**Product:** a walk-behind, battery-powered vacuum robot that carries glass panes and sets them into openings

**Who needs it**
- Hire firms that serve glazing crews. Today four to six people carry a heavy pane, or a crane is booked.
- Crews change weekly and repairs happen in the depot, so wearing and failing parts must come from trade suppliers.

**Lifting**
- 400 kg pane, upright, with its middle anywhere from 1.1 to 2.3 m above the floor
- 150 kg pane to 2.8 m, or 1.1 m ahead of the front tyres, over sills and kerbs
- Panes from 1.6 x 1.3 m upward
- Quarter turn in the pane's own plane, and 80° aside to left and right
- 80 mm of final sideways placing without driving

**Safety**
- With one vacuum circuit lost, the rest still holds twice the load on upright glass (the factor of EN 13155)
- Stands 1.25 times every load on its chart, on level ground
- Holds the pane for five minutes after a power failure, with an alarm

**Moving and transport**
- 4 km/h empty on level ground; climbs a 1 in 10 ramp empty, at any speed
- Passes a 1,000 mm opening with the pane-holding gear taken off
- At most 900 kg ready for work; by hand and without tools it comes under 650 kg for a trailer
- 15 placements on one charge, each with a minute of lifting
- Outdoor sites, rain and dust

**Business**
- 40 machines a year
- Build cost under €18,000, for a price of about €45,000
- The maker is a mid-sized machinery builder with its own fabrication, machining, painting and assembly. Nearby suppliers offer castings, forgings, profiles, mouldings, rubber, sheet forming, hydraulics and electronics.

## Design

**What 400 kg ahead of the wheels asks for**

The pane hangs ahead of the machine, so tipping decides the layout. With the boom drawn in and near level, the cup faces lie 0.84 m ahead of the front axle. That is 400 x 0.84 = 336 kg m, or 420 kg m with the factor of 1.25. The 100 mm of telescope that I allow below makes it 376, or 470 with the factor.

Legs reaching forward under the pane would carry this without ballast. They would also stand where the sill is, and the brief wants 1.1 m of clear reach. I choose a counterbalanced machine with a wheelbase of 1,400 mm, the boom's column near the rear and the batteries between the axles.

The rest is ballast. Twenty-two steel plates of 8 kg hang 1.25 m behind the front axle and give 176 x 1.25 = 220 kg m. I estimate about 500 kg m in all, so without the plates the full load would tip it. One fixed weight would be cheaper, but the machine must shed mass by hand for the trailer. The plates hang on pegs behind spring clips, eleven a side.

Against sideways tipping, two arms fold out and carry rollers about 0.85 m from the centreline. The rollers ride 26 mm above the floor and touch only when the machine leans. They are pallet-truck rollers, 80 mm across and on ball bearings, because the depot couldn't buy rollers turned to drawing.

**Holding glass**

I take friction on clean, dry glass as 0.5 and the lowest working vacuum as 0.6 bar. Twice 3,924 N on one circuit needs 7,848 / (0.5 x 60,000) = 0.262 m². Cups sealing on 280 mm would mean five per circuit, ten in all. Two cups sealing on 410 mm give 0.264 m². So I use four 430 mm cups, each circuit holding one diagonal pair. The price is the smallest pane: the cups span about 1,380 x 1,080 mm.

With one circuit lost, each stem carries 1,962 N on a 114 mm lever. Its 20 mm shank, bored 11.8 mm for the air, sees about 324 MPa, so the stems are turned from 42CrMo4. Under twice the load it is 648 MPa, where this steel, quenched and tempered, yields at about 750. The nut's preload and the sharp corner at the collar come on top, so the stem's strength isn't shown yet. Both have to be worked out, and the shank may have to be thicker.

Each circuit has its own pump, check valve, switch, gauge and 1.7 litre tank. Cups, hoses and tank hold about 2.5 litres. Falling from 0.75 to 0.6 bar in five minutes allows a leak of 2.5 x 0.15 / 5 = 0.075 l/min; leaning panes cut this to a test limit of 0.04, as worked out below.

**Lifting, reaching, tilting**

I allow 400 kg with up to 100 mm of telescope out. There the payload asks 3,924 x 2.08 = 8.2 kN m at the boom pivot, and boom and head add about 2. On a 270 mm lever that is some 38 kN. An electric screw for this force, and three more actuators beside it, would cost more than one 2 kW hydraulic pack feeding four stock cylinders. The figures below are at 160 bar; the relief is set at 180.

- **Lift, 63/40:** 49.9 kN x 0.27 m = 13.4 kN m with the boom low. At 60° the lever shrinks to 150 mm and gives 7.5 kN m, where the payload asks 4.4.
- **Telescope, 40/25, 700 mm stroke:** 12.2 kN. The payload's share at 60° is 3.4 kN.
- **Tilt, 40/25:** 12.2 kN x 0.217 m = 2.7 kN m. The payload asks 3,924 x 0.479 = 1.9 and the head about 0.2. At the far end of its travel the lever is 160 mm, and with the boom fully up it needs about 160 bar. This is the thinnest margin of the four.

Counterbalance valves on these three hold the load if a hose bursts.

The inner boom is stock box tube, 127 x 76.2 x 6.35 mm. With 400 kg and 100 mm of telescope the payload bends it at the mouth of the outer boom with 3.4 kN m, which is 47 MPa. The outer boom is two folded halves of 6.35 mm plate, welded along the sides, so its inside can be made to suit the wear pads. Eight acetal pads guide the tube, with shims behind seven of them. At full stroke 490 mm of tube stays inside. The telescope cylinder lies on top, in a carrier tube that also bears the tilt cylinder.

**Placing by hand, where hands are enough**

Powered swing and rotation would add two drives and their hoses at the nose. A balanced pane turns by hand, so both joints are greased, PTFE-lined bushes with spring plungers that lock every 45°. This choice serves the cost aim most directly.

Sideways placing can't be left to hands. A slide at the nose would put its mass where it tips the machine. Instead the front axle hangs on a carriage that slides 50 mm each way on two 38.1 mm bars. Friction at 0.15 under about 11 kN is 1.6 kN, and a 32/20 cylinder pulls 7.8. The chassis pivots about its rear wheels meanwhile, so the pane yaws by up to 2° each way. The operator pulls the swing plunger and squares the pane by hand.

**Driving and steering**

Up the ramp, 750 kg asks about 880 N with rolling drag, or 200 N m at a tyre radius of 228 mm. A bought 24 V, 800 W transaxle gives 140 N m continuously and 400 N m at peak, has a spring-applied brake, and carries 1,200 kg. At 280°/s the wheels run at 4 km/h. The rear pair turns in a fork whose 45 mm kingpin runs in two taper roller bearings. A gas spring holds the tiller where it is left.

A strain sensor under the fork stops dangerous movements while 800 N are still left on the rear wheels. It therefore follows reach, slope and missing ballast by itself.

**Making forty a year**

Forty sets don't repay casting patterns or moulds. Almost everything structural is S355 plate, laser cut and folded where needed, or sawn tube, with turned bosses. Keel, column and tail are separate weldments that fit the mill. Each is bored after welding, then joined to the floor plate. The hinge pins of boom, head and tiller are 42CrMo4; the kingpin is S355, because it is welded to the fork. The bushes of boom, head, frame and tiller are catalogue sizes, and their seats and the frame's 40 mm spindle are made to suit; with bushes turned to drawing, a repair would wait for the maker. The six main lift and tilt pins have a flat on the head against a welded stop, so they turn only in their bushes. The cover is ASA, thermoformed over one tool.

**Hoses, cables, assembly and service**

The telescope's hoses need slack. They run clamped along the boom and then hang free in bows beside it. Four coiled vacuum hoses follow the frame and allow half a turn each way. The boom's cord loops behind the pivot. Where it rises past the column, column and cap have a groove 4 mm deep; past a plain cap it would have hardly a millimetre to spare and might chafe.

The chassis is welded, coated and bushed first. Then come front axle, steering, stabilisers, lift cylinder, batteries and electrics, console, tiller, front wheels and ballast. Boom, head and frame follow, and the cover goes on last. Four screws free the cover. Cylinders, bearings, switches and fittings are trade parts.

**Check against the brief**

The model that follows still lacks the load limit for rain, the safety controller, the relays, the carriage's trade bushes and the higher fold of the stabilisers named below; no machine may be released without them.

- 400 kg, pane middle from 1.1 to 2.3 m: met by geometry and cylinder force, 0.97 to 2.63 m with the boom drawn in.
- 150 kg to 2.8 m or 1.1 m ahead: met by geometry, 3.23 m and 1.31 m; the chart allows an estimated 190 kg there.
- Smallest pane: met, about 1.38 x 1.08 m.
- Quarter turn and 80° aside: the joints allow both, with 90° each way in swing; whether the frame clears the free hoses beside the boom is to be tested.
- Sideways placing: met for travel, 100 mm at the axle; the pane must be squared by hand.
- Twice the load on one circuit: 2.02 by calculation for the cups' grip; friction is to be tested, and the stems' strength is still to be worked out. Rain and dust lower it, so wet and dusty glass must be tested too. Pane and cups are wiped clean and dry before each grip, and the chart gets a lower load for rain, taken from the wet test. Until that load is known, nothing is lifted in rain; 400 kg may then be missed in rain. On a pane leaning 27° face down I estimate only 1.8. The vacuum switches therefore give the alarm at 0.6 x 2 / 1.8 = 0.67 bar and restart the pumps at 0.75, which cuts the leak limit to 2.5 x 0.08 / 5 = 0.04 l/min.
- 1.25 against tipping: to be tested; I estimate 1.3 at the tightest chart entry.
- Five minutes without power: to be tested. A 12 V standby battery keeps the alarm sounding.
- 4 km/h: not shown. 280°/s gives 4.01 km/h on the unloaded radius of 228 mm, and a loaded tyre rolls shorter; the speed is to be measured, and the gear ratio must change if it falls short. Ramp: partly missed. Folded back, the stabiliser rollers lie 0.57 m ahead of the rear axle and 26 mm above the floor. Where the ramp meets level ground, a sharp crest rises 0.1 x 0.57 x 0.83 / 1.4 = 0.034 m between the axles. The rollers strike it and may lift the rear wheels until the overload switch stops the drive. The arms must fold higher; how has to be worked out. The climb itself is to be tested; its 200 N m lie within the transaxle's peak but above its continuous 140, so a long ramp may overheat the motor. How long it bears 200 N m must be asked of its supplier; if that is too short, a stronger transaxle is needed.
- 1,000 mm opening: met, about 850 mm over the tyres and 890 with the axle shifted. The frame comes off after one M16 bolt and its hoses.
- Mass: estimated 750 kg, and 574 without plates; to be weighed.
- 15 placements: to be tested. Lifting takes about 0.6 kWh of the 2.9 in the batteries.
- Outdoor use: to be tested.
- Wearing and failing parts from the trade: partly missed. Cylinders, pumps, cups, bearings, switches, stabiliser rollers and the bushes of boom, head, frame and tiller are trade parts; wear pads, the carriage's four bronze bushes and the three control boards are made to drawing. The carriage's bushes must change to a catalogue size too. That needs other guide bars and wipers, and a play that still lets the bars bend, as 0.15 mm does now; all this has to be worked out. A catalogue safety controller must replace the valve board, and separate relays each vacuum board, so that one fault can't stop both pumps and the alarm still sounds without the main supply. Their wiring has to be worked out, and whether they fit on the crowded tray under the cover is to be checked. Pads of this shape aren't stocked: would the buyer accept pads that any plastics dealer cuts from acetal sheet?
- Cost: not costed; bought parts, steel and hours must be added up against the €18,000 before release. Hand-moved joints, cut-and-folded steel and stock hydraulics serve it.

Two weak spots remain. With 400 kg at 100 mm of telescope, the overload switch opens barely above the chart load, so it may trip early. The pegs have room for one more plate a side, which would add 16 x 1.25 = 20 kg m; whether that is enough has to be worked out. A loaded machine would also pitch over if braked hard from 4 km/h, so the controls limit it to 0.8 km/h with a pane.

design.py (build123d, millimetres) builds the pieces and their assembly, and ends with product, the parts list, where each made piece names the folder of its shop programs. Part 1 of 5:

FILE: design.py
"""Walk-behind vacuum glazing robot for 400 kg, battery powered and electro-hydraulic.

x runs forward from the steering axis, y to the robot's left, z up from the floor.
An outline is a list of corners (x, y) or (x, y, radius); a turned piece is a list of (diameter, length).
"""

import functools
import math
from collections import namedtuple

from build123d import *


# ---- Stock and fits
T2, T3, T5, T6, T8, T10, T13 = 1.9, 3.04, 4.76, 6.35, 7.94, 9.53, 12.7
PLATE_BEND = 15  # inside radius of bends in heavy plate
WELD_GAP = 0.3  # on the diameter of a hole that a piece is welded into
PIN_PLAY = 0.06  # off the pin
PRESS, CLOSE_IN = 0.075, 0.05  # on a bush, and what its bore loses as it is pressed in
CUP_PRESS = 0.03  # on a bearing's outer ring
LEAD = 0.8  # lead-in chamfer
END_PLAY, FLANGE_T, THIN_FLANGE_T = 0.4, 2, 1.5  # beside a bush, and its flange, which is thin on bores up to 25
CAP_T, PIN_TAP = 7, 24  # a pin's cap, and the depth of its M8 hole
LARGE_CAP, SMALL_CAP = 46, 36
HEAD_FLAT, PIN_STOP, PIN_SPARE = 4.5, (24, 10), 0.4  # the flat on a pin's head, the block that it lies against, and the pin's length over its fork
DRY_BUSH_L, DRY_PRESS, LIFT_BUSH, TILT_BUSH = 40, 0.04, 34, 28  # ISO 3547 PTFE-lined bushes in the cylinders' eyes
CLEAR = {3: 3.4, 4: 4.5, 5: 5.5, 6: 6.6, 8: 9, 10: 11, 12: 13.5, 16: 17.5, 20: 20.5}
G14, G14_PITCH = 13.157, 1.337  # G1/4 port, ISO 228
AIR_D, AIR_BORE, AIR_SOCKET = 8, 6, 12  # vacuum tube, and the depth of its push-in sockets, ISO 14743
PANEL_HOLE = 22.5  # IEC 60947-5-1 control devices
X, Y, Z = Vector(1, 0, 0), Vector(0, 1, 0), Vector(0, 0, 1)
SIDES = (-1, 1)  # right, left

WHEELBASE = 1400
FRONT_R, FRONT_TYRE_W, FRONT_TRACK = 228, 108, 744
REAR_R, REAR_TYRE_W, REAR_TRACK = 163, 127, 138
FRONT_BEAD, REAR_BEAD = 127, 76  # 10 and 6 inch rims
RIM_T, RIM_NUT, RIM_CLOCK, RIM_CIRCLES = 3, 6.5, 15, [(186, 6), (88, 5)]  # the screws that join the halves of a front and a rear rim
BOOM_PIVOT = (254, 1220)
BOOM_ANGLE, BOOM_LOW, BOOM_HIGH = 18.4, -30, 60
TELE_OUT, TELE_STROKE = 320, 700
TILT_ANGLE, TILT_TRAVEL = 17, 100
SHIFT = 50  # each way
STEER, SWING, SWING_STOP, TILLER_DROP = 90, 90, 92, 55

# ---- Chassis
BELLY, WALL_TOP = 140, 245
FLOOR = BELLY + T10
HALF_WIDE, NOSE_HALF, TAIL_HALF = 290, 260, 98
REAR_X, NOSE_X = 223, 1495
WALL_PATH = [(230, 103.2), (484, HALF_WIDE, PLATE_BEND), (1150, HALF_WIDE, PLATE_BEND), (1190, NOSE_HALF, PLATE_BEND), (NOSE_X, NOSE_HALF)]
AXLE_NOTCH = 50
DRAINS, DRAIN_D = [(318, 0), (430, 0), (430, -150), (430, 150), (1100, 0), (1100, -150), (1100, 150), (1340, 0)], 16
TAIL_END, TAIL_LOW, TAIL_TOP = -70, 400, 525
TAIL_IN = TAIL_HALF - T6
TAIL_PLATE = [(REAR_X, FLOOR), (365, FLOOR), (335, TAIL_TOP), (TAIL_END, TAIL_TOP), (TAIL_END, TAIL_LOW), (REAR_X, TAIL_LOW, 10)]
DECK_END = 325
BULKHEAD_X, BULKHEAD_TOP, BULKHEAD_HORN, SPINE_TOP, SPINE_HIGH = 1200, 290, 180, 250, 330
SHELF_L, SHELF_W = 200, 300
PEGS, PEG_D, PEG_L, PEG_END, CLIP_Y = [(55, 455), (269, 455)], 22.225, 155, 240, 225
BALLAST_COUNT = 11
CLIP_STACKS = (4, BALLAST_COUNT)  # further clip holes close behind so many plates
POST_X, POST_D, POST_L = 115, 25.4, 125
ISOLATOR_X, ISOLATOR_D, ISOLATOR_PITCH = 178, 40, 60  # in the tail deck, between the ballast
STOP_D = 15.875
BALLAST = [(-90, 607, 4), (328, 607, 4), (358, 248, 4), (226, 248, 4), (216, 397, 65), (-90, 397, 4)]
BALLAST_HOLE, BALLAST_GRIP, GRIP_SLOT = 24, (115, 574), (95, 20)

# ---- Column and what it carries, along the column from the floor plate
COLUMN_X, COLUMN_LEAN = 318, 4.7
COLUMN_D, COLUMN_W, COLUMN_L = 101.6, 88.9, 950
CORD_GROOVE = (20, 4)  # wide and deep, in the back of the column's top and cap, for the boom's cord
EAR_R, WEB_H = 42, 75
PIVOT_D, PIVOT_SEAT, PIVOT_BOSS_D, PIVOT_BOSS_L = 35, 39, 57, 95.2
PIVOT_SHIM = 1.2  # each side; 0 to 2.5 to suit the welded boom
TANK_W, TANK_WALL, TANK_R, TANK_L, TANK_FOOT = 101.6, 3, 9, 190, 482
TANK_PORTS = [(-28, 24), (2, 24), (30, 24)]  # tee to the cups and the gauge, check valve, switch line
TANK_DRAIN = (-25, 22)  # each tank is its circuit's water trap
CHARGER, CHARGER_Z = (110, 250, 42), 605
RECEIVER, RECEIVER_Z = (90, 115, 62), 635
SWITCH, SWITCH_Z, SWITCH_Y = (32, 32, 30), 825, 19
CASE_SCREW_Y, CASE_EAR, CASE_FOOT = 20, 10, 4
COUPLING_H, TEE_H, TEE_BRANCH, GUARD_H = 34, 112, (30, 26), 84
KINK_L, KINK_PITCH = 50, 5  # the spring that guards a tube's end
CONSOLE_BACK, CONSOLE_REAR, CONSOLE_HALF, CONSOLE_LOW, CONSOLE_TOP = 180, 30, 128, 895, 1165
CONSOLE_FLANGE, CONSOLE_BEND, HOOD_R, HOOD_FRONT = 46, 7, 22, 168
CONSOLE_RIB = [(CONSOLE_BACK, 930), (245, 930, 10), (235, 1070, 10), (CONSOLE_BACK, 1070)]
HOOD_SCREWS = [(152, 915), (152, 1140)]
KEY_AT = (115, 1095)
LEVER_X, LEVER_Y, LEVER_H, KNOB_L = 78, (12, 46, 80), 78, 50  # tilt, lift, telescope
BUTTONS, DEVICE_L = [(135, -88), (135, -42), (76, -95)], 38  # stop, green lamp, alarm; and a device's length behind its panel
METER_AT, METER_D, METER_PLAY = (74, -38), 52, 0.5
BANK_X, BANK_SCREWS, BANK_FLANGE = 88, [(y, z) for y in (-72, 108) for z in (1000, 1060)], 10
GAUGE_Y, GAUGE_KNEE, GAUGE_TAB, GAUGE_TILT, GAUGE_SEAT, GAUGE_STUD = 135, 1158, (70, 45, 55), 45, 36, 16
BOOM_CORD_Z, CREEP_COIL = 1138, (-41, 1000)  # the clamp of the boom's cord; y and z of the coil

# ---- Cover and mudguards
COVER_WALL, COVER_DRAFT, COVER_LOW, COVER_REAR = 3, 3, 217, 375
COVER_TOP = [(300, 518), (1090, 528, 600), (1330, 425, 600), (1560, 205)]
COVER_PLAN = [(300, 139, 45), (488, 278, 45), (1080, 248, 400), (1481, 248, 40)]
LEDGE_SLOPE, LEDGE_R = 34, 16
SKIRT_PLAN, SKIRT_Z = [(295, 142, 50), (486, 283.3, 50), (1136, 283.3, 50), (1250, 213, 50)], 274
NOSE_SKIRT_PLAN, NOSE_SKIRT_Z = [(1000, 253.3, 30), (1488, 253.3, 30)], 254
BAND_PLAN, BAND_Z, BAND_SLOPE = [(520, 273, 35), (1088, 265, 35), (1160, 222, 35)], 356, 3
COLLAR_PLAN = [(402, 98, 10), (606, 98, 96)]  # flat tops of the raised panels
BEAD_PLAN = [(800, 80, 10), (960, 135, 300), (1280, 166, 110), (1400, 104, 70)]
BONNET_PLAN = [(728, 0, 250), (672, 132, 8), (950, 88, 900), (1245, 112, 110), (1348, 66, 50)]
SLOT_X, SLOT_W, SLOT_LOW = 510, 160, 495
RIDGE_R, RIDGES = 20, [(1122.5, 498.5, 168), (1189.5, 476.5, 148), (1250.5, 450, 128)]  # x, z, length
COVER_SCREWS, RIVET_NUT_D = [(523, 231), (1114, 231)], 11
GUARD_PATH, GUARD_W, GUARD_T = [(1128, 300), (1210, 540, 150), (1405, 489, 250), (1488, 477)], 145, 3.42
GUARD_TRIM = [(1100, 346), (1200, 346, 8), (1312, 368, 12), (1300, 408, 8), (1210, 466), (1100, 466)]
GUARD_SCREWS = [(1178, 365), (1206, 434), (1288, 385)]

# ---- Front axle on its side-shift carriage
BARS, BAR_D, BAR_SEAT = [(1250, 314), (1355, 314)], 38.1, 45
BAR_HOLE, BAR_PLAY, BAR_BUSH_L = BAR_D + 0.25, 0.15, 30  # short bushes with this play follow the bars as they bend
BAR_SEAL_W, BAR_NIPPLE, NIPPLE_NOTCH = 5, 14, (44, 25)  # each nipple lies inboard of its cheek, and points forward and up
SLEEVE_D, SLEEVE_L, CARRIAGE_Y, SHIFT_SPARE = 57, 52, 135, 2
BRACKET_Y = CARRIAGE_Y + SLEEVE_L / 2 + FLANGE_T + SHIFT + SHIFT_SPARE  # the cylinder ends the stroke
BAR_L, BAR_LEAD = 2 * (BRACKET_Y + T13), 0.5
CARRIAGE_TOP, PAD_Z, SADDLE, SADDLE_PITCH = 354, 262, (100, 56), (76, 32)
BRIDGE_X, BRIDGE_W = 1275, 120
SHIFT_X, SHIFT_BASE_Y, SHIFT_ROD_Y, SHIFT_LUG = 1245, -203, 80, (78, 35)
SHIFT_PIN, SHIFT_RISE, SHIFT_GRIP, SHIFT_FOOT = 16, 22, 40, (-22, 9)
MOTOR_AT, MOTOR_D, GEARCASE_R, AXLE_TUBE_D = (-120, -16), 104, 65, 42
HUB_FACE, HUB_PILOT, WHEEL_PCD, WHEEL_CLOCK = FRONT_TRACK / 2 - 3, 60, 100, 50  # 4 x 100 wheel fitting

# ---- Under the cover
BATTERY, BATTERY_X, POLE_X, POLE_Y, POLE_D, POLE_H = (410, 176, 227), 755, 165, 58, 18, 14
BATTERY_PLAY, MAT_T = 3, 6  # all round the case; the mat lifts it over the welds
BATTERY_Y = COLUMN_W / 2 + T13 + BATTERY_PLAY + BATTERY[1] / 2
PILLAR_D, TRAY_Z, TRAY, TRAY_NOTCH, STRAP_W = 19.05, 410, (466, 356), (70, 130), 40  # the poles stand clear beside the tray
STRAP_PAD = 7  # 10 mm foam, squeezed
STRAP_H = MAT_T + BATTERY[2] + STRAP_PAD
BATTERY_STOPS = [(BATTERY_X + i * 140, s * (BATTERY_Y + (BATTERY[1] + STOP_D) / 2 + BATTERY_PLAY)) for s in SIDES for i in SIDES]
POLE_FUSE, POLE_CLAMP = (36, 86, 18), (32, 46, 18)
PILLARS = [(i * ((BATTERY[0] + PILLAR_D) / 2 + BATTERY_PLAY), j * 150) for i in SIDES for j in SIDES]
PUMP, PUMPS_AT, PUMP_PORT = (76, 150, 82), [(-85, -125), (-85, 125)], (0, 89, 66)
CONTROLLER, CONTROLLER_AT = (100, 130, 48), (112, 126)
CONTACTOR, CONTACTORS_AT = (44, 50, 66), [(58, -154), (154, -154)]  # line, power pack
FUSES, FUSES_AT, FUSE_PITCH = (50, 120, 38), (106, -100), 22
STANDBY, STANDBY_AT = (34, 46, 52), (-205, 103)
BOX, BOX_X, BOX_WALL, BOX_LID, BOX_POST = (300, 120, 76), 25, 3, 14, 14
BOX_SCREWS = [(i * (BOX[0] / 2 - 8), j * (BOX[1] / 2 - 8)) for i in SIDES for j in SIDES]
ENTRY_D, ENTRY_L, ENTRY_PITCH, ENTRY_ROWS = 12, 22, 19, (40, 62)  # M12 x 1.5 glands, each at an end, a column and a row of the box
*ENTRIES, BREATHER = [(end, n, row) for end in SIDES for row in (0, 1) for n in range(-2, 3)]
BOARD_T, BOARD_HOLE_D, STANDOFF = 1.6, 3.2, 12
VALVE_BOARD, VALVE_BOARD_X, VALVE_HOLES = (180, 108), -44, [(x, y) for x in (-85, 0, 85) for y in (-59, 39)]
VACUUM_BOARD, VACUUM_BOARD_AT, VACUUM_HOLES = (50, 88), (91, 26), [(x, y) for x in (-20, 20) for y in (-39, 39)]
BOARD_EDGE, INLET_Y, OUT_Y, IN_Y, BACK_Y = 44, -4, 24, -25, -52  # the edge beside the outputs, and the rows of plugs
VACUUM_PLUGS = {"inlet": (-14, INLET_Y), "pump": (8, OUT_Y), "switch": (10, IN_Y), "chain": (-10, IN_Y)}
VALVE_PLUGS = {"inlet": (-79, INLET_Y), "alarm": (-59, OUT_Y), "stops": (-41, OUT_Y), "radio": (-41, 8), "line": (-41, -8), "pack": (-24, OUT_Y), "coils": (32, OUT_Y), "fast": (81.5, OUT_Y),
               "left": (-58, IN_Y), "right": (-47, IN_Y), "load": (-34, IN_Y), "boom": (-8, IN_Y), "receiver": (33, IN_Y), "standby": (-75, BACK_Y), "drive": (-26, BACK_Y), "hand": (34.25, BACK_Y)}
CLAMP_POST, CLAMP_TAB, CLAMP_ARM = 65, 1.5, 14  # a lined clamp on a spacer takes the pull of the tiller's cord
CORD_AT, CORD_D = (-109, 915), 7
MOTOR_BOX, MOTOR_LEADS, BANJO_Z = (-105, 45), (25, 40, 55), (40, 150)
PACK_X, PACK_SCREWS = 1095, [(i * 72, y) for i in SIDES for y in (10, 38)]
PACK_PORTS = [(-61, 25, z) for z in (60, 90)]  # pressure and return leave rearward, between the batteries

# ---- Steering
FORK_TOP, FORK_IN, FORK_L, FORK_KNEE, FORK_EYE = 365, 140, 190, 298, 30
LOAD_SWITCH, LOAD_X, LOAD_PITCH = (22, 70, 12), 65, 50  # under the fork's crown, which bends with the load on the rear wheels
KINGPIN_D, KING_SPIGOT, SEAL_D, KING_SEAT = 45, 40, 55, 409
TAPER_OD, TAPER_W = 75, 20  # 32009
HOUSING_D, HOUSING_LOW, HOUSING_TOP = 94, 395, 535
SHIELD_H, SHIELD_GAP = 9, 2  # the gap squeezes a felt ring by a fifth
SMALL_PIN, SMALL_SEAT = 20, 23
BALL_OD, BALL_W = 47, 14  # 6204 2RS, sealed and greased for life
SPACER_L = (2 * FORK_IN - 4 * BALL_W) / 5
TILLER_PIN, TILLER_W, TILLER_STOP_R = (-243, 355), 90, 50
EAR_Y, EAR_TOP = TILLER_W / 2 + THIN_FLANGE_T + END_PLAY, 390
TILLER_BOSS_D, STUD_D = 38, 15
SENSOR_D, SENSOR_L, SENSOR_AT = 8, 30, (33, -80)  # radius and angle from the pin: it faces the fork's ear once the tiller is 35 degrees down
BELLY_BOX_H, BOX_GROMMET_D, BELLY_SCREWS = 48, 17, [(-24, -24), (24, 24)]
TILLER_REAR = [(-298, 335), (-305, 565, 130), (-35, 725, 55), (-95, 930, 400), (-70, 1082, 25), (-100, 1112)]
TILLER_FRONT = [(-45, 1190), (8, 1190, 25), (-22, 930, 330), (62, 680, 45), (TILLER_PIN[0] + TILLER_STOP_R - STOP_D / 2, 520, 60)]
TILLER_SKIN_LOW, TILLER_HOLE_D, TILLER_HOLE_Z = 400, 14, 398
TILLER_SLOTS = [(-252, 450, 88, 80), (-165, 592, 31, 110), (-8, 735, 95, 70), (-52, 950, 88, 130)]  # x, z, angle, length
HANDLEBAR, HANDLEBAR_D, HANDLEBAR_WALL, HANDLEBAR_L, GRIP_L = (-25, 1156), 22.225, 2, 364, 122
GRIP_BORE = 21.6  # stretched onto the bar
GRIP_LEAD, GROMMET_D = 22, 9  # hole for the twist grip's lead, below the bar
GAS_FOOT, GAS_HEAD, GAS_Y = (-300, 332), (-225, 578), 82
GAS_ENDS = (200, 260)  # eye to eye; the tiller meets its stop before either

# ---- Stabilisers, along the arm from its pivot
STAB_PIVOT, STAB_OUT, STAB_SLOPE = (1088, 347), 98, 15.7
STAB_PLATE_R, STAB_UPPER, STAB_BOLT, STAB_BOLT_L = 68, 198, 16, 70
GUSSET_X, GUSSET_L = (1030, 1118), 70  # inside the walls
STAB_HUB, STAB_HUB_L, STAB_TUBE, STAB_TUBE_L = 44.45, 135, 41.275, 338
STAB_Z = (BELLY + T13 + STAB_UPPER) / 2
ROLLER_D, ROLLER_L, ROLLER_BORE, STUB_COLLAR = 80, 70, 20, 6
LATCH_D, LATCH_X, LATCH_Z, LATCH_STROKE, LATCH_NOTCH = 10, 71, 7, 14, 11.5
LATCH_SCREWS = [(x, s * 14) for x in (10, 40) for s in SIDES]

# ---- Boom, from its pivot: x along it
BOOM_Z, BOOM_H, BOOM_W, FACET, SEAM = 168, 152.6, 102, 21, 150
HEEL, MOUTH = 25, 1220
LIFT_EYE, LIFT_FOOT, LIFT_PIN = (297, 24), (490, 205), 30
CHEEK = [(-80, -46, 40), (345, -24, 45), (340, 62, 30), (400, 135), (32, 135), (23, 88, 60)]
RING_D, RING_T = 64, 8
CHEEK_OUT = BOOM_W / 2 + T10 + RING_T
HEEL_LUG_Y, HEEL_BOSS_L = 13, 10
SUCTION_AT, SUCTION, SUCTION_Y = (-20, 184), (24, 62, 46), 19  # the hand valve behind the heel, near enough to it to leave a finger's room over the levers at full lift
SUCTION_PLUG, SUCTION_LEVER, SUCTION_TURN, SUCTION_SCREW = 16, 52, 90, 6
GATE_Y, GATE_END, LEVER_SWITCH_L = -36, -42, 14  # the lever works at the right end, away from the hand levers, and its switch sits on the left
CUP_SWITCH, CUP_SWITCH_Z, CUP_SWITCH_H = (26, 16, 18), 23, 44
JUNCTION, JUNCTION_X, INCLINE, INCLINE_X = (56, 60, 30), 105, (50, 50, 26), 205  # under the boom, between its cheeks
INNER_H, INNER_W, INNER_R, INNER_END = 127, 76.2, 15.9, 1680
INNER_TAIL = HEEL + 5 + TELE_OUT
PAD, PAD_PITCH, PAD_SINK, PAD_RISE = (88, 40, 5), 64, 0.8, 15  # the side pads at the tail run above the seam
PAD_SHIM = 1.21  # 0 to 2.3, chosen for each boom and again as the pads wear
LOAD_PAD, LOAD_PAD_PITCH, THIMBLE = (120, 40, 6), 38, (8.4, 21, 4)  # under the mouth
PAD_WASHER_T = 6
TAIL_PAD_X, MOUTH_PAD_X, SIDE_PAD_X, LOAD_PAD_X = INNER_TAIL + 55, MOUTH - 48, MOUTH - 28, MOUTH - 64
TELE_Z, TELE_HEEL_X, TELE_NOSE_X = 288, 34, 1580
CARRIER_H, CARRIER_FROM, CARRIER_TO = 63.5, 960, 1625
HUMP = [(1545, 150, 8), (INNER_END, 150), (INNER_END, 240, 40), (1635, 318, 60), (1545, 318, 8), (1545, 260, 4), (1592, 260, 14), (1592, 228, 14), (1545, 228, 4)]
TILT_BASE, TILT_PIVOT, TILT_PIN, TILT_SEAT = (1000, 401), (1817, BOOM_Z), 25, 28
NOSE_PLATE, NOSE_FORK_Y, NOSE_FORK_R = (108, 144), 36, 33
CLAMP_X, HOSE_PITCH, CHEEK_CLAMP, TUBE_CLAMP_PITCH, FACET_CLIP_X = (75, 1198), 20, (145, 78), 22, 1100
CLAMP_H, CLIP_H, CLIP_HOSE = 19, 14, (-11, 7)
Y_STEM, Y_TAIL, Y_ARM, Y_ANGLE, Y_D, Y_GUARD = 132, 20, 45, 35, 11, 20

# ---- Head, from the tilt pin: x toward the pane
HORN_EYE, HORN_EYE_R, HORN_Y = (-107, 263), 27, 22.225
SWING_X, SWING_LOW, SWING_TOP, SWING_SLEEVE_D, TILT_BOSS_D = 178, -82, 58, 44.4, 47
HORN_TOP, HORN_TIE, HORN_HOLES = 49, (75, 9), [(74, 37), (74, -19)]
UPPER_LUG, LOWER_LUG = SWING_TOP + THIN_FLANGE_T + END_PLAY / 2, SWING_LOW - THIN_FLANGE_T - END_PLAY - T13
HORN = [(-70, 194), (-6, 138, 90), (-8, 55, 40), (-48, 8, 40), (-12, -80, 70), (SWING_X + 5, -80), (SWING_X + 5, HORN_TOP), (64, HORN_TOP, 14), (60, 212, 70), (-20, 251)]
INDEX_PLATE_R, SWING_INDEX_R, INDEX_STEP, SWING_STOP_L = 75, 58, 45, 28
DISC_X, DISC_D, DISC_INDEX_R = 268, 300, 105
LUG_R, LUG_CORNER = 30, (72, 80)
Plunger = namedtuple("Plunger", "pin thread pitch flats hole")
SWING_PLUNGER, TURN_PLUNGER, PLUNGER_STROKE = Plunger(16, 24, 2, 27, 16.5), Plunger(12, 20, 1.5, 22, 12.3), 12
FRAME_AT = (334, 27)
SPINDLE_D, SPINDLE_SEAT, SPINDLE_SPIGOT, SPINDLE_COLLAR = 40, 44, 40, 68
SPINDLE_CAP_T = 10

# ---- Suction frame, from the middle of the crossbar
HUB_W, HUB_L = 76.2, 150
TUBE, SLIDER, TUBE_WALL, SLIDER_WALL, SLIDER_L = 57.15, 66.675, 3, 3.6, 90  # the sliders' tube is bought with its seam bead removed
SLIDER_SET = (SLIDER - TUBE) / 2 - SLIDER_WALL  # its bolt draws a slider back by half its play
CLAMP_BOLT_L = 90  # passes a hole in the tube's near wall as a pin, and clamps on its far wall
CROSSBAR_L, UPRIGHT_L, UPRIGHT_Y, CUP_Z, END_BOLT = 1590, 1070, 525, 325, 45
GUIDE_D, GUIDE_L, STEM_D, STEM_NECK, STEM_THREAD, STEM_NOSE = 31, 66, 25, 66, 20, 24
CUP_H, CUP_PLATE_D, CUP_BOSS = 26, 96, 22
CUP_D, CUP_LIP = 430, 10
CUP_CORE_D, CUP_CROWN_D, CUP_CORE_RIM, CUP_SKIN = 394, 112, 5, 3  # the core tapers from its crown to its rim, under a skin of rubber
CUP_RIBS, CUP_RIB_W, CUP_RIB_H, CUP_CHANNELS, CUP_CHANNEL_W = (45, 85, 125, 165), 16, 3, 6, 8  # the pane lies on the ribs, and the air leaves through the channels
HANDLE_D, HANDLE_WALL, HANDLE_ANGLE, HANDLE_FROM, HANDLE_TO, HANDLE_R = 19.05, 2.5, 30, 72, 250, 38
HANDLE_TIP = 8
PANE, PANE_T, PANE_SHIFT, PANE_TURN = 1500, 12, (15, -128), -5.5

# ---- Cylinders: bore, outside, rod, barrel length, base and rod eyes (pin, outside, width), distances from the base to the valve and to the base pipe
Ram = namedtuple("Ram", "bore od rod barrel base eye valve foot", defaults=(0, 0))
LIFT_RAM = Ram(63, 73, 40, 695, (LIFT_BUSH - DRY_PRESS, 60, COLUMN_W - 3), (LIFT_BUSH - DRY_PRESS, 56, BOOM_W - 4), 505, 255)
TELE_RAM = Ram(40, 48, 25, 1160, (SMALL_PIN, 40, INNER_W - 2 * T5 - 1), (SMALL_PIN, 40, 25), 750, 425)
TELE_PIPE = 55  # degrees from the top: its base pipe hugs the barrel, in a corner of the carrier tube
TILT_RAM = Ram(40, 48, 25, 580, (TILT_BUSH - DRY_PRESS, 44, 2 * HORN_Y - 1), (TILT_BUSH - DRY_PRESS, 44, 2 * HORN_Y - 1), 185, 55)
SHIFT_RAM = Ram(32, 40, 20, 195, (SHIFT_PIN, 32, 20), (SHIFT_PIN, 32, 20))
GAS_RAM = Ram(15, 19, 8, 150, (10, 20, 9), (10, 20, 9))
PISTON, GLAND = 24, 22
VALVE, LIFT_VALVE, VALVE_PAD = (28, 40, 84, 32), (28, 40, 130, 64), 8  # high, wide, long, pitch of the ports
ELBOW_H, ELBOW_L = 44, 62
UNION, CARTRIDGE, LOWERING_KNOB = (17, 14), (17, 3), (18, 16)  # across, and long


# ---- Places
def polar(r, angle, about=(0, 0)):
    return about[0] + r * math.cos(math.radians(angle)), about[1] + r * math.sin(math.radians(angle))


def swung(point, angle, about=(0, 0)):
    """A point of a link, once the link is turned by angle and its origin lies at about."""
    return polar(math.hypot(*point), math.degrees(math.atan2(point[1], point[0])) + angle, about)


def xz(point, y=0):
    return Vector(point[0], y, point[1])


def aim(origin, way, across=None):
    return Plane(origin=origin, z_dir=way, x_dir=across or (Y if abs(Vector(way).X) > 0.01 else X)).location


def side(y):
    """A plate drawn in side view; its thickness runs from y to the right."""
    return Plane.XZ.offset(-y).location


def pair(y, t):
    """Right and left plate, with their inner faces y from the middle."""
    return [side(-y), side(y + t)]


def across(x):
    return Plane.YZ.offset(x).location


def ends(point, y):
    """Both ends of a cross pin, facing outward."""
    return [aim(xz(point, s * y), s * Y) for s in SIDES]


def strut(a, b):
    """Places of a barrel at a and of its rod's eye at b."""
    turn = Rot(0, math.degrees(math.atan2(b[0] - a[0], b[1] - a[1])), 0)
    return Pos(xz(a)) * turn, Pos(xz(b)) * turn


def spot(place, x=0, y=0, z=0):
    return (place * Pos(x, y, z)).position


def way(place, direction=Z):
    return spot(place, *direction) - spot(place)


COLUMN = Pos(COLUMN_X, 0, FLOOR) * Rot(0, -COLUMN_LEAN, 0)
BOOM = Pos(xz(BOOM_PIVOT)) * Rot(0, -BOOM_ANGLE, 0)
HEAD = BOOM * Pos(xz(TILT_PIVOT)) * Rot(0, -TILT_ANGLE, 0)
FRAME = HEAD * Pos(xz(FRAME_AT))
COLUMN_EYE = swung((BOOM_PIVOT[0] - COLUMN_X, BOOM_PIVOT[1] - FLOOR), -COLUMN_LEAN)
ISOLATOR = Pos(ISOLATOR_X, 0, TAIL_TOP)
ISOLATOR_SCREWS = [ISOLATOR * Pos(0, s * ISOLATOR_PITCH / 2) for s in SIDES]
STEER_STOPS = [(EAR_Y + T10 + STOP_D / 2, s * 74) for s in SIDES]
LOCK_AT = polar(DISC_INDEX_R, 90 - INDEX_STEP / 2)
LUG_FLANK = math.atan2(LUG_CORNER[1], LUG_CORNER[0]) + math.acos(LUG_R / math.hypot(*LUG_CORNER))
SWING_STOP_AT = ((LUG_R + STOP_D / 2) / math.cos(LUG_FLANK + math.radians(SWING_STOP)), 0)  # meets either flank of the upper lug
GUARDS = [Pos(0, s * COVER_PLAN[-1][1], COVER_LOW) * Rot(s * COVER_DRAFT, 0, 0) * Pos(0, 0, -COVER_LOW) for s in SIDES]
GUARD_BOLTS = [guard * aim(xz(at), s * Y) for s, guard in zip(SIDES, GUARDS) for at in GUARD_SCREWS]
LIFT_SPAN = [math.dist(LIFT_FOOT, swung(LIFT_EYE, a, BOOM_PIVOT)) for a in (BOOM_LOW, BOOM_ANGLE, BOOM_HIGH)]
TELE_SPAN = [TELE_NOSE_X - TELE_HEEL_X + out - TELE_OUT for out in (0, TELE_OUT, TELE_STROKE)]
TILT_SPAN = [math.dist(TILT_BASE, swung(HORN_EYE, TILT_ANGLE - a, TILT_PIVOT)) for a in (0, 0, TILT_TRAVEL)]
SHIFT_SPAN = [SHIFT_ROD_Y - SHIFT_BASE_Y + s for s in (-SHIFT, 0, SHIFT)]
GAS_ARM = (GAS_HEAD[0] - TILLER_PIN[0], GAS_HEAD[1] - TILLER_PIN[1])
GAS_SPAN = [math.dist(GAS_FOOT, swung(GAS_ARM, a, TILLER_PIN)) for a in (TILLER_DROP, 0, 0)]


# ---- Sketches and features that the pieces share
def chain(corners, closed):
    """Lines and tangent arcs through the corners."""
    points, edges, stops = [Vector(*c[:2]) for c in corners], [], []
    for k, (corner, here) in enumerate(zip(corners, points)):
        if len(corner) == 2:
            stops.append((here, None, here))
            continue
        back, ahead = (points[k - 1] - here).normalized(), (points[(k + 1) % len(points)] - here).normalized()
        half = math.radians(back.get_angle(ahead)) / 2
        reach, crown = corner[2] / math.tan(half), corner[2] / math.sin(half) - corner[2]
        stops.append((here + back * reach, here + (back + ahead).normalized() * crown, here + ahead * reach))
    for k, (start, middle, end) in enumerate(stops):
        if middle is not None:
            edges.append(Edge.make_three_point_arc(start, middle, end))
        if closed or k + 1 < len(stops):
            edges.append(Edge.make_line(end, stops[(k + 1) % len(stops)][0]))
    return Wire(edges)


def outline(corners):
    turning = sum(a[0] * b[1] - a[1] * b[0] for a, b in zip(corners, [*corners[1:], corners[0]]))
    return Face(chain(corners if turning > 0 else corners[::-1], True))


def both_sides(half):
    return [*half, *[(c[0], -c[1], *c[2:]) for c in half[::-1] if c[1]]]


def skins(path, t):
    """Corners of both faces of a sheet that lies to the left of the path; the path's radii are inside radii."""
    points, near, far = [Vector(*c[:2]) for c in path], [], []
    runs = [(b - a).normalized() for a, b in zip(points, points[1:])]
    for corner, here, a, b in zip(path, points, [runs[0], *runs], [*runs, runs[-1]]):
        there = here + Z.cross(a + b) * (t / (1 + a.dot(b)))
        left = a.cross(b).Z > 0
        near.append((here.X, here.Y, *[r + t * left for r in corner[2:]]))
        far.append((there.X, there.Y, *[r + t * (not left) for r in corner[2:]]))
    return near, far


def bent(path, t):
    near, far = skins(path, t)
    return outline(near + far[::-1])


def lug(foot, centre, r):
    """A foot, listed anticlockwise, closed by two tangents and an arc about the centre."""
    def touch(point, hand):
        angle = math.atan2(point[1] - centre[1], point[0] - centre[0]) + hand * math.acos(r / math.dist(point, centre))
        return Vector(*polar(r, math.degrees(angle), centre))
    first, last, a, b = Vector(*foot[0]), Vector(*foot[-1]), touch(foot[-1], 1), touch(foot[0], -1)
    return Face(Wire([*chain(foot, False).edges(), Edge.make_line(last, a), Edge.make_tangent_arc(a, a - last, b), Edge.make_line(b, first)]))


def holes(d, *centres):
    with Locations(*centres):
        Circle(d / 2, mode=Mode.SUBTRACT)


def boss(d, start, direction, length, mode=Mode.ADD):
    add(Solid.make_cylinder(d / 2, length, Plane(origin=start, z_dir=direction)), mode=mode)


def drill(d, start, direction, depth):
    boss(d, start, direction, depth, Mode.SUBTRACT)


def block(x0, x1, y0, y1, z0, z1, r=0, mode=Mode.ADD):
    corners = [(x, y, r) if r else (x, y) for x, y in ((x0, y0), (x1, y0), (x1, y1), (x0, y1))]
    extrude(Pos(0, 0, z0) * outline(corners), z1 - z0, dir=Z, mode=mode)


def hexagon(flats, z0, z1, mode=Mode.ADD):
    extrude(Pos(0, 0, z0) * outline([polar(flats / math.sqrt(3), 60 * k) for k in range(6)]), z1 - z0, dir=Z, mode=mode)


def hex_boss(flats, length, start, direction):
    extrude(aim(start, direction) * outline([polar(flats / math.sqrt(3), 60 * k) for k in range(6)]), length, dir=direction)


def spun(profile, mode=Mode.ADD):
    revolve(Plane.XZ * outline(profile), Axis.Z, mode=mode)


def turned(steps, bores=(), start=0, lead=LEAD):
    """Revolves a stepped outside and a stepped through bore, with lead-in chamfers at both ends."""
    def flank(rows, inward):
        z, points = start, []
        for d, length in rows:
            points += [(d / 2, z), (d / 2, z + length)]
            z += length
        (r0, z0), (r1, z1) = points[0], points[-1]
        return [(r0 - inward * lead, z0), (r0, z0 + lead), *points[1:-1], (r1, z1 - lead), (r1 - inward * lead, z1)]
    outside = flank(steps, 1)
    spun(outside + (flank(bores, -1)[::-1] if bores else [(0, outside[-1][1]), (0, start)]))


def box_section(w, h, wall, r=None):
    RectangleRounded(w, h, r or 2 * wall)
    RectangleRounded(w - 2 * wall, h - 2 * wall, (r or 2 * wall) - wall, mode=Mode.SUBTRACT)


def case_screws(size, count=4):
    """Screw holes in the two ears of a bought case."""
    return [(x, s * (size[1] / 2 + CASE_EAR)) for x in ((-CASE_SCREW_Y, CASE_SCREW_Y) if count == 4 else (0,)) for s in SIDES]


COLUMN_CASES = [
    (aim((COLUMN_D / 2, 0, CHARGER_Z), X), CHARGER, 4),
    (aim((-COLUMN_D / 2, 0, RECEIVER_Z), -X), RECEIVER, 4),
    *[(aim((COLUMN_D / 2, s * SWITCH_Y, SWITCH_Z), X), SWITCH, 2) for s in SIDES],
]
TRAY_CASES = [
    *[(Pos(*at) * Rot(0, 0, 90), PUMP, 4) for at in PUMPS_AT],
    (Pos(*CONTROLLER_AT) * Rot(0, 0, 90), CONTROLLER, 4),
    *[(Pos(*at) * Rot(0, 0, 90), CONTACTOR, 2) for at in CONTACTORS_AT],
    (Pos(*FUSES_AT) * Rot(0, 0, 90), FUSES, 2),
    (Pos(*STANDBY_AT), STANDBY, 2),
]
BOOM_CASES = [(aim((x, 0, BOOM_Z - BOOM_H / 2), -Z, Y), size, 2) for x, size in ((JUNCTION_X, JUNCTION), (INCLINE_X, INCLINE))]
COLUMN_SCREWS, TRAY_SCREWS, BOOM_SCREWS = ([place * Pos(*at) for place, size, n in cases for at in case_screws(size, n)] for cases in (COLUMN_CASES, TRAY_CASES, BOOM_CASES))
FRONT_RIM_SCREWS, REAR_RIM_SCREWS = ([polar(circle / 2, RIM_CLOCK + 360 * k / count) for k in range(count)] for circle, count in RIM_CIRCLES)
BOOM_CORD_CLAMP = aim((CONSOLE_BACK, CORD_D / 2 + CLAMP_ARM, BOOM_CORD_Z), X, -Z)
BOARDS = [*[Pos(VACUUM_BOARD_AT[0], s * VACUUM_BOARD_AT[1]) * Rot(0, 0, -90) for s in SIDES], Pos(VALVE_BOARD_X, BOARD_EDGE - VALVE_BOARD[1] / 2) * Rot(0, 0, 180)]
BOARD_SCREWS = [Pos(spot(board, *at)) for board, centres in zip(BOARDS, (VACUUM_HOLES, VACUUM_HOLES, VALVE_HOLES)) for at in centres]
BOX_HOLES = {(end, n, row): aim((end * BOX[0] / 2, n * ENTRY_PITCH, ENTRY_ROWS[row]), end * X, Z) for end, n, row in [*ENTRIES, BREATHER]}
PAD_FACES = [(Z, BOOM_H / 2, INNER_H / 2), (-Y, BOOM_W / 2, INNER_W / 2), (Y, BOOM_W / 2, INNER_W / 2), (-Z, BOOM_H / 2, INNER_H / 2)]
TAIL_PADS = [aim(Vector(TAIL_PAD_X, 0, BOOM_Z + PAD_RISE * abs(n.Y)) + n * inner, n) for n, _, inner in PAD_FACES]
MOUTH_PADS = [aim(Vector(SIDE_PAD_X if n.Y else MOUTH_PAD_X, 0, BOOM_Z) + n * outer, n, Z if n.Y else X) for n, outer, _ in PAD_FACES[:3]]
PAD_HOLES = [(k * PAD_PITCH / 2, 0) for k in (-1, 0, 1)]
TAIL_PAD_SCREWS, MOUTH_PAD_SCREWS = ([p * Pos(*at) for p in pads for at in centres] for pads, centres in ((TAIL_PADS, PAD_HOLES), (MOUTH_PADS, PAD_HOLES[::2])))
LOAD_PAD_SCREWS = [aim((LOAD_PAD_X + k * LOAD_PAD_PITCH, 0, BOOM_Z - BOOM_H / 2), -Z) for k in (-1, 0, 1)]
HOSE_CLAMPS = [p for x in CLAMP_X for p in ends((x, BOOM_Z), BOOM_W / 2)]
FACET_CLIPS = [aim((FACET_CLIP_X, s * (BOOM_W - FACET) / 2, BOOM_Z - (BOOM_H - FACET) / 2), (0, s, -1), -s * X) for s in SIDES]


# ---- Chassis weldment
def make_floor_plate():
    with BuildPart() as p:
        with BuildSketch():
            add(outline(both_sides([(REAR_X, TAIL_HALF), *WALL_PATH[1:]])))
            holes(DRAIN_D, *DRAINS)
        extrude(amount=T10)
    return p.part


def make_right_wall():
    with BuildPart() as p:
        extrude(bent([(c[0], -c[1], *c[2:]) for c in WALL_PATH], T6), WALL_TOP - FLOOR)
        with BuildSketch(Plane.XZ):
            with Locations((WHEELBASE, FRONT_R - FLOOR + AXLE_NOTCH / 2)):
                SlotCenterToCenter(AXLE_NOTCH, AXLE_NOTCH, rotation=90)
            with Locations(*[(x, z - FLOOR) for x, z in COVER_SCREWS]):
                Circle(CLEAR[8] / 2)
        extrude(amount=HALF_WIDE, mode=Mode.SUBTRACT)
    return p.part


def make_left_wall():
    return mirror(make_right_wall(), Plane.XZ)


def flat_bar(w, h, t, r=0):
    with BuildPart() as p:
        block(-w / 2, w / 2, 0, h, 0, t, r)
    return p.part


def make_front_wall():
    return flat_bar(2 * (NOSE_HALF - T6), WALL_TOP - FLOOR, T6)


def make_rear_wall():
    return flat_bar(2 * TAIL_IN, TAIL_LOW - FLOOR, T6)


def make_tail_end():
    return flat_bar(2 * TAIL_IN, TAIL_TOP - TAIL_LOW - 2 * T10, T6)


def make_tail_plate():
    with BuildPart() as p:
        with BuildSketch():
            add(outline(TAIL_PLATE))
            holes(PEG_D + WELD_GAP, *PEGS)
        extrude(amount=T6)
    return p.part


def make_tail_floor():
    with BuildPart() as p:
        with BuildSketch():
            add(outline(both_sides([(TAIL_END, TAIL_IN), (REAR_X + T6, TAIL_IN)])))
            holes(HOUSING_D + WELD_GAP, (0, 0))
            holes(STOP_D + WELD_GAP, *STEER_STOPS)
        extrude(amount=T10)
    return p.part


def make_tail_deck():
    notch_x = round(spot(COLUMN, -COLUMN_D / 2, 0, TAIL_TOP - FLOOR).X - 1)
    notch_y = COLUMN_W / 2 + WELD_GAP / 2
    with BuildPart() as p:
        with BuildSketch():
            add(outline(both_sides([(TAIL_END, TAIL_IN), (DECK_END, TAIL_IN), (DECK_END, notch_y), (notch_x, notch_y, 2 * T6)])))
            holes(HOUSING_D + WELD_GAP, (0, 0))
            holes(POST_D + WELD_GAP, (POST_X, 0))
            holes(ISOLATOR_D + 1, (ISOLATOR_X, 0))
            holes(5, *[(ISOLATOR_X, spot(screw).Y) for screw in ISOLATOR_SCREWS])
        extrude(amount=T10)
    return p.part


def make_spine():
    with BuildPart() as p:
        with BuildSketch():
            add(outline([(REAR_X + T6, FLOOR), (BULKHEAD_X, FLOOR), (BULKHEAD_X, SPINE_TOP), (BULKHEAD_X - SHELF_L - 50, SPINE_TOP, 100),
                         (LIFT_FOOT[0], SPINE_HIGH, 100), (REAR_X + T6, SPINE_HIGH)]))
            holes(LIFT_PIN, LIFT_FOOT)
        extrude(amount=T13)
    return p.part


def make_bulkhead():  # its shoulders pass under the cover's rim
    wide, narrow, shoulder = NOSE_HALF - T6, BRACKET_Y + T13 + 6, COVER_LOW - 1
    half = [(wide, FLOOR), (wide, shoulder), (narrow, shoulder, 5), (narrow, CARRIAGE_TOP, 5), (BULKHEAD_HORN, CARRIAGE_TOP, 5), (BULKHEAD_HORN - 30, BULKHEAD_TOP, 20)]
    with BuildPart() as p:
        extrude(outline([*half, *[(-c[0], *c[1:]) for c in half[::-1]]]), T10)
    return p.part


def make_bar_bracket():  # bored first, and welded in with both bars through the pair
    rear, front = BULKHEAD_X + T10, BARS[1][0]
    with BuildPart() as p:
        with BuildSketch():
            add(outline([(rear, FLOOR), (front + 10, FLOOR), (front + 10, PAD_Z, 20), (front + 34, PAD_Z + 24, 20), (front + 34, CARRIAGE_TOP, 40), (rear, CARRIAGE_TOP)]))
            holes(BAR_HOLE, *BARS)
        extrude(amount=T13)
    return p.part


def make_shift_lug():
    with BuildPart() as p:
        block(0, SHIFT_LUG[0], 0, SHIFT_LUG[1], 0, T13, 4)
    return p.part


def make_shift_ear():  # two make a clevis
    return pin_lug([(x, -SHIFT_RISE) for x in SHIFT_FOOT], (0, 0), 17, SHIFT_PIN, T10)


def make_pack_shelf():
    with BuildPart() as p:
        with BuildSketch():
            with Locations((BULKHEAD_X - SHELF_L / 2 - PACK_X, 0)):
                RectangleRounded(SHELF_L, SHELF_W, 8)
            holes(8, *PACK_SCREWS)
        extrude(amount=T10)
    return p.part


def round_bar(d, length, tap=0):
    with BuildPart() as p:
        boss(d, (0, 0, 0), Z, length)
        if tap:
            drill(tap, (0, 0, length), -Z, 3 * tap)
    return p.part


def make_tray_pillar():  # the four also keep the batteries from sliding fore and aft
    return round_bar(PILLAR_D, TRAY_Z - FLOOR, tap=8)


def make_strap_pillar():
    return round_bar(PILLAR_D, STRAP_H, tap=8)


def make_stop_pin():
    return round_bar(STOP_D, STAB_UPPER - BELLY - T13)


def make_hose_post():
    return round_bar(POST_D, POST_L)


def make_ballast_peg():
    with BuildPart() as p:
        boss(PEG_D, (0, 0, 0), -Z, PEG_L)
        for y in (CLIP_Y, *[round(TAIL_HALF + n * T10 + 3) for n in CLIP_STACKS]):
            drill(CLEAR[4], (0, -PEG_D, y - PEG_END), Y, 2 * PEG_D)
    return p.part


def make_ballast_plate():
    with BuildPart() as p:
        with BuildSketch():
            add(outline(BALLAST))
            holes(BALLAST_HOLE, *[(x, z - (BALLAST_HOLE - PEG_D) / 2) for x, z in PEGS])
            with Locations(BALLAST_GRIP):
                SlotOverall(*GRIP_SLOT, mode=Mode.SUBTRACT)
        extrude(amount=T10)
    return p.part


def make_steering_housing():  # seats for two 32009 and a lip seal
    length, lower = HOUSING_TOP - HOUSING_LOW, KING_SEAT + TAPER_W - HOUSING_LOW
    with BuildPart() as p:
        turned([(HOUSING_D, length)], [(TAPER_OD - CUP_PRESS, lower), (TAPER_OD - 8, length - lower - TAPER_W), (TAPER_OD - CUP_PRESS, TAPER_W)])
    return p.part


def make_battery_strap():
    half = BATTERY_Y + BATTERY[1] / 2 + BATTERY_PLAY
    with BuildPart() as p:
        extrude(Plane.YZ * bent([(-half, -32), (-half, 0, 3), (half, 0, 3), (half, -32)], T3), STRAP_W / 2, both=True)
        drill(CLEAR[8], (0, 0, 0), Z, T3)
    return p.part


def make_electrics_tray():
    with BuildPart() as p:
        with BuildSketch():
            RectangleRounded(*TRAY, 15)
            with Locations((-TRAY[0] / 2, 0)):
                RectangleRounded(*TRAY_NOTCH, 20, mode=Mode.SUBTRACT)
            holes(CLEAR[8], *PILLARS)
            holes(5, *TRAY_SCREWS)
            holes(3, *[Pos(BOX_X, 0) * screw for screw in BOARD_SCREWS])
        extrude(amount=T6)
    return p.part


def bare_board(size, centres):
    with BuildPart() as p:
        with BuildSketch():
            with Locations((0, BOARD_EDGE - size[1] / 2)):
                Rectangle(*size)
            holes(BOARD_HOLE_D, *centres)
        extrude(amount=BOARD_T)
    return p.part


def make_vacuum_board():  # one for each circuit
    return bare_board(VACUUM_BOARD, VACUUM_HOLES)


def make_valve_board():
    return bare_board(VALVE_BOARD, VALVE_HOLES)


# ---- Column, vacuum tanks and console
def make_column():
    with BuildPart() as p:
        with BuildSketch(Plane.XY.offset(COLUMN_L)):
            box_section(COLUMN_D, COLUMN_W, T6)
        extrude(amount=-COLUMN_L - 10)
        split(bisect_by=Plane(Rot(0, COLUMN_LEAN, 0)))
        block(-COLUMN_D, CORD_GROOVE[1] - COLUMN_D / 2, -CORD_GROOVE[0] / 2, CORD_GROOVE[0] / 2, COLUMN_L - 60, COLUMN_L + 1, mode=Mode.SUBTRACT)
        for screw in COLUMN_SCREWS:
            drill(5, spot(screw), -way(screw), T6)
    return p.part


def make_column_cap():
    with BuildPart() as p:
        with BuildSketch():
            RectangleRounded(COLUMN_D, COLUMN_W, 3)
            with Locations((-COLUMN_D / 2, 0)):
                Rectangle(2 * CORD_GROOVE[1], CORD_GROOVE[0], mode=Mode.SUBTRACT)
        extrude(amount=T10)
    return p.part

def make_column_ear():
    with BuildPart() as p:
        with BuildSketch():
            add(lug([(-COLUMN_D / 2, COLUMN_L + T10), (COLUMN_D / 2, COLUMN_L + T10)], COLUMN_EYE, EAR_R))
            holes(PIVOT_BOSS_D + WELD_GAP, COLUMN_EYE)
        extrude(amount=T13)
    return p.part


def make_column_web():
    return flat_bar(COLUMN_W - 2 * T13, WEB_H, T6)


def sleeve(od, bore, length, lead=LEAD):
    with BuildPart() as p:
        turned([(od, length)], [(bore, length)], -length / 2, lead)
    return p.part


def greased_sleeve(od, bore, length, nipple=0):
    """Tapped M6 for a nipple that fills the room behind its bushes."""
    blank = sleeve(od, bore, length)
    with BuildPart() as p:
        add(blank)
        drill(6, (0, 0, nipple), Y, od)
    return p.part


def make_pivot_boss():
    return greased_sleeve(PIVOT_BOSS_D, PIVOT_SEAT, PIVOT_BOSS_L)


def make_tank_tube():
    with BuildPart() as p:
        with BuildSketch():
            box_section(TANK_W, TANK_W, TANK_WALL, TANK_R)
        extrude(amount=TANK_L)
    return p.part


def make_tank_bottom():
    with BuildPart() as p:
        with BuildSketch():
            RectangleRounded(TANK_W - 2, TANK_W - 2, 8)
            holes(G14, TANK_DRAIN)
        extrude(amount=T8)
    return p.part


def make_tank_lid():
    with BuildPart() as p:
        with BuildSketch():
            RectangleRounded(TANK_W - 2, TANK_W - 2, 8)
            holes(G14, *TANK_PORTS)
        extrude(amount=T8)
    return p.part


def make_console_rib():
    with BuildPart() as p:
        extrude(outline(CONSOLE_RIB), T6)
    return p.part


def make_console_back():
    tip = CONSOLE_BACK - CONSOLE_FLANGE
    path = [(tip, -CONSOLE_HALF), (CONSOLE_BACK, -CONSOLE_HALF, CONSOLE_BEND), (CONSOLE_BACK, CONSOLE_HALF, CONSOLE_BEND), (tip, CONSOLE_HALF)]
    with BuildPart() as p:
        extrude(bent(path, T6), CONSOLE_TOP - T3 - CONSOLE_LOW)
        for x, z in HOOD_SCREWS:
            drill(6, (x, -CONSOLE_HALF, z - CONSOLE_LOW), Y, 2 * CONSOLE_HALF)
        for y, z in BANK_SCREWS:
            drill(6, (CONSOLE_BACK, y, z - CONSOLE_LOW), -X, T6)
        drill(5, (CONSOLE_BACK, CORD_AT[0], CORD_AT[1] - CONSOLE_LOW), -X, T6)
        drill(CLEAR[5], spot(BOOM_CORD_CLAMP) - Z * CONSOLE_LOW, -X, T6)
    return p.part


def make_console_top():
    half = CONSOLE_HALF - 0.4
    with BuildPart() as p:
        with BuildSketch():
            add(outline(both_sides([(CONSOLE_REAR + T2 + 0.4, half, HOOD_R), (CONSOLE_BACK, half, CONSOLE_BEND + T6)])))
            holes(PANEL_HOLE, *BUTTONS, *[(LEVER_X, y) for y in LEVER_Y])
            holes(METER_D + METER_PLAY, METER_AT)
        extrude(amount=T3)
    return p.part


def make_console_hood():
    half = CONSOLE_HALF + T2
    with BuildPart() as p:
        extrude(bent([(HOOD_FRONT, half), (CONSOLE_REAR, half, HOOD_R), (CONSOLE_REAR, -half, HOOD_R), (HOOD_FRONT, -half)], T2), CONSOLE_TOP - CONSOLE_LOW)
        for x, z in HOOD_SCREWS:
            drill(7.5, (x, -half, z - CONSOLE_LOW), Y, 2 * half)
        drill(PANEL_HOLE, (KEY_AT[0], -half, KEY_AT[1] - CONSOLE_LOW), Y, T2)
    return p.part


def make_gauge_bracket():
    wide, leg, tab = GAUGE_TAB
    with BuildPart() as p:
        extrude(Plane.XZ * bent([polar(tab, GAUGE_TILT), (0, 0, 4), (0, -leg)], T3), wide / 2, both=True)
        drill(13.5, xz(polar(GAUGE_SEAT, GAUGE_TILT)), xz(polar(1, GAUGE_TILT - 90)), T3)
    return p.part


# ---- Cover and mudguards
def drafted(plan, inset, top, edge, grow=0):
    """A mound with drafted sides and rounded edges under a side-view top line, all of it inset alike."""
    line = skins(top[::-1], inset)[1][::-1]
    line = [(*c[:2], *[r - inset for r in given[2:]]) for c, given in zip(line, top)]
    below = 60
    with BuildPart() as p:
        with BuildSketch(Plane.XY.offset(COVER_LOW - below)):
            add(outline(both_sides(plan)))
            offset(amount=below * math.tan(math.radians(COVER_DRAFT)) + grow - inset)
        extrude(amount=max(c[1] for c in top) - COVER_LOW + below + 5, taper=COVER_DRAFT)
        extrude(Plane.XZ * outline([*line, (line[-1][0], 0), (line[0][0], 0)]), HALF_WIDE + 20, both=True, mode=Mode.INTERSECT)
        roof = [f for f in p.faces() if f.normal_at().Z > 0.3]
        fillet([e for f in roof for e in f.edges() if sum(e in g.edges() for g in roof) == 1], edge - inset)
    return p.part


def ledged(plan, inset, shoulder, rise):
    """A drafted plinth that slopes inward from its shoulder."""
    below, half = 60, math.radians(LEDGE_SLOPE - COVER_DRAFT) / 2
    shoulder -= inset * math.sin(half + math.radians(COVER_DRAFT)) / math.cos(half)
    with BuildPart() as p:
        with BuildSketch(Plane.XY.offset(COVER_LOW - below)):
            add(outline(both_sides(plan)))
            offset(amount=below * math.tan(math.radians(COVER_DRAFT)) - inset)
        extrude(amount=shoulder - COVER_LOW + below, taper=COVER_DRAFT)
        extrude(p.faces().sort_by(Axis.Z)[-1], rise - inset, taper=LEDGE_SLOPE)
        fillet(p.edges().filter_by_position(Axis.Z, shoulder - 0.1, shoulder + 0.1), LEDGE_R - inset)
    return p.part


@functools.cache
def cover_form(inset):
    """The cover as a solid: its outside, or with the wall as inset the tool that it is formed over."""
    def panel(plan, high, edge):
        top = [(*c[:2], *[r + high for r in given[2:]]) for c, given in zip(skins(COVER_TOP, high)[1], COVER_TOP)]
        return drafted(plan, inset, top, edge, edge + (COVER_TOP[1][1] - COVER_LOW) * math.tan(math.radians(COVER_DRAFT)))
    mounds = [drafted(COVER_PLAN, inset, COVER_TOP, 18), ledged(SKIRT_PLAN, inset, SKIRT_Z, 60), ledged(NOSE_SKIRT_PLAN, inset, NOSE_SKIRT_Z, 22),
              ledged(BAND_PLAN, inset, BAND_Z, 34).rotate(Axis((BAND_PLAN[0][0], 0, BAND_Z), Y), BAND_SLOPE),
              panel(COLLAR_PLAN, 3, 20), panel(BEAD_PLAN, 3.5, 24), panel(BONNET_PLAN, 7, 48)]
    with BuildPart() as ridges:
        for x, z, length in RIDGES:
            boss(2 * (RIDGE_R - inset), (x, inset - length / 2, z), Y, length - 2 * inset)
        fillet(ridges.edges().filter_by(GeomType.CIRCLE), RIDGE_R - 1 - inset)
    with BuildPart() as p:
        for mound in [*mounds, ridges.part]:
            add(mound)
    return p.part


def make_cover():
    outside, inside = cover_form(0), cover_form(COVER_WALL)
    with BuildPart() as p:
        add(outside)
        block(COVER_REAR, NOSE_X, -HALF_WIDE, HALF_WIDE, COVER_LOW, 600, mode=Mode.INTERSECT)
        add(inside, mode=Mode.SUBTRACT)
        with BuildSketch(Plane.XY.offset(SLOT_LOW)):
            SlotCenterPoint((COVER_REAR, 0), (SLOT_X, 0), SLOT_W)
        extrude(amount=60, mode=Mode.SUBTRACT)
        with BuildSketch(Plane.XZ):
            with Locations((WHEELBASE, FRONT_R)):
                Circle(AXLE_NOTCH / 2)
            with Locations(*COVER_SCREWS):
                Circle(RIVET_NUT_D / 2)
        extrude(amount=HALF_WIDE, both=True, mode=Mode.SUBTRACT)
        for screw in GUARD_BOLTS:
            drill(CLEAR[6], spot(screw, z=1), -way(screw), COVER_WALL + 2)
    return p.part
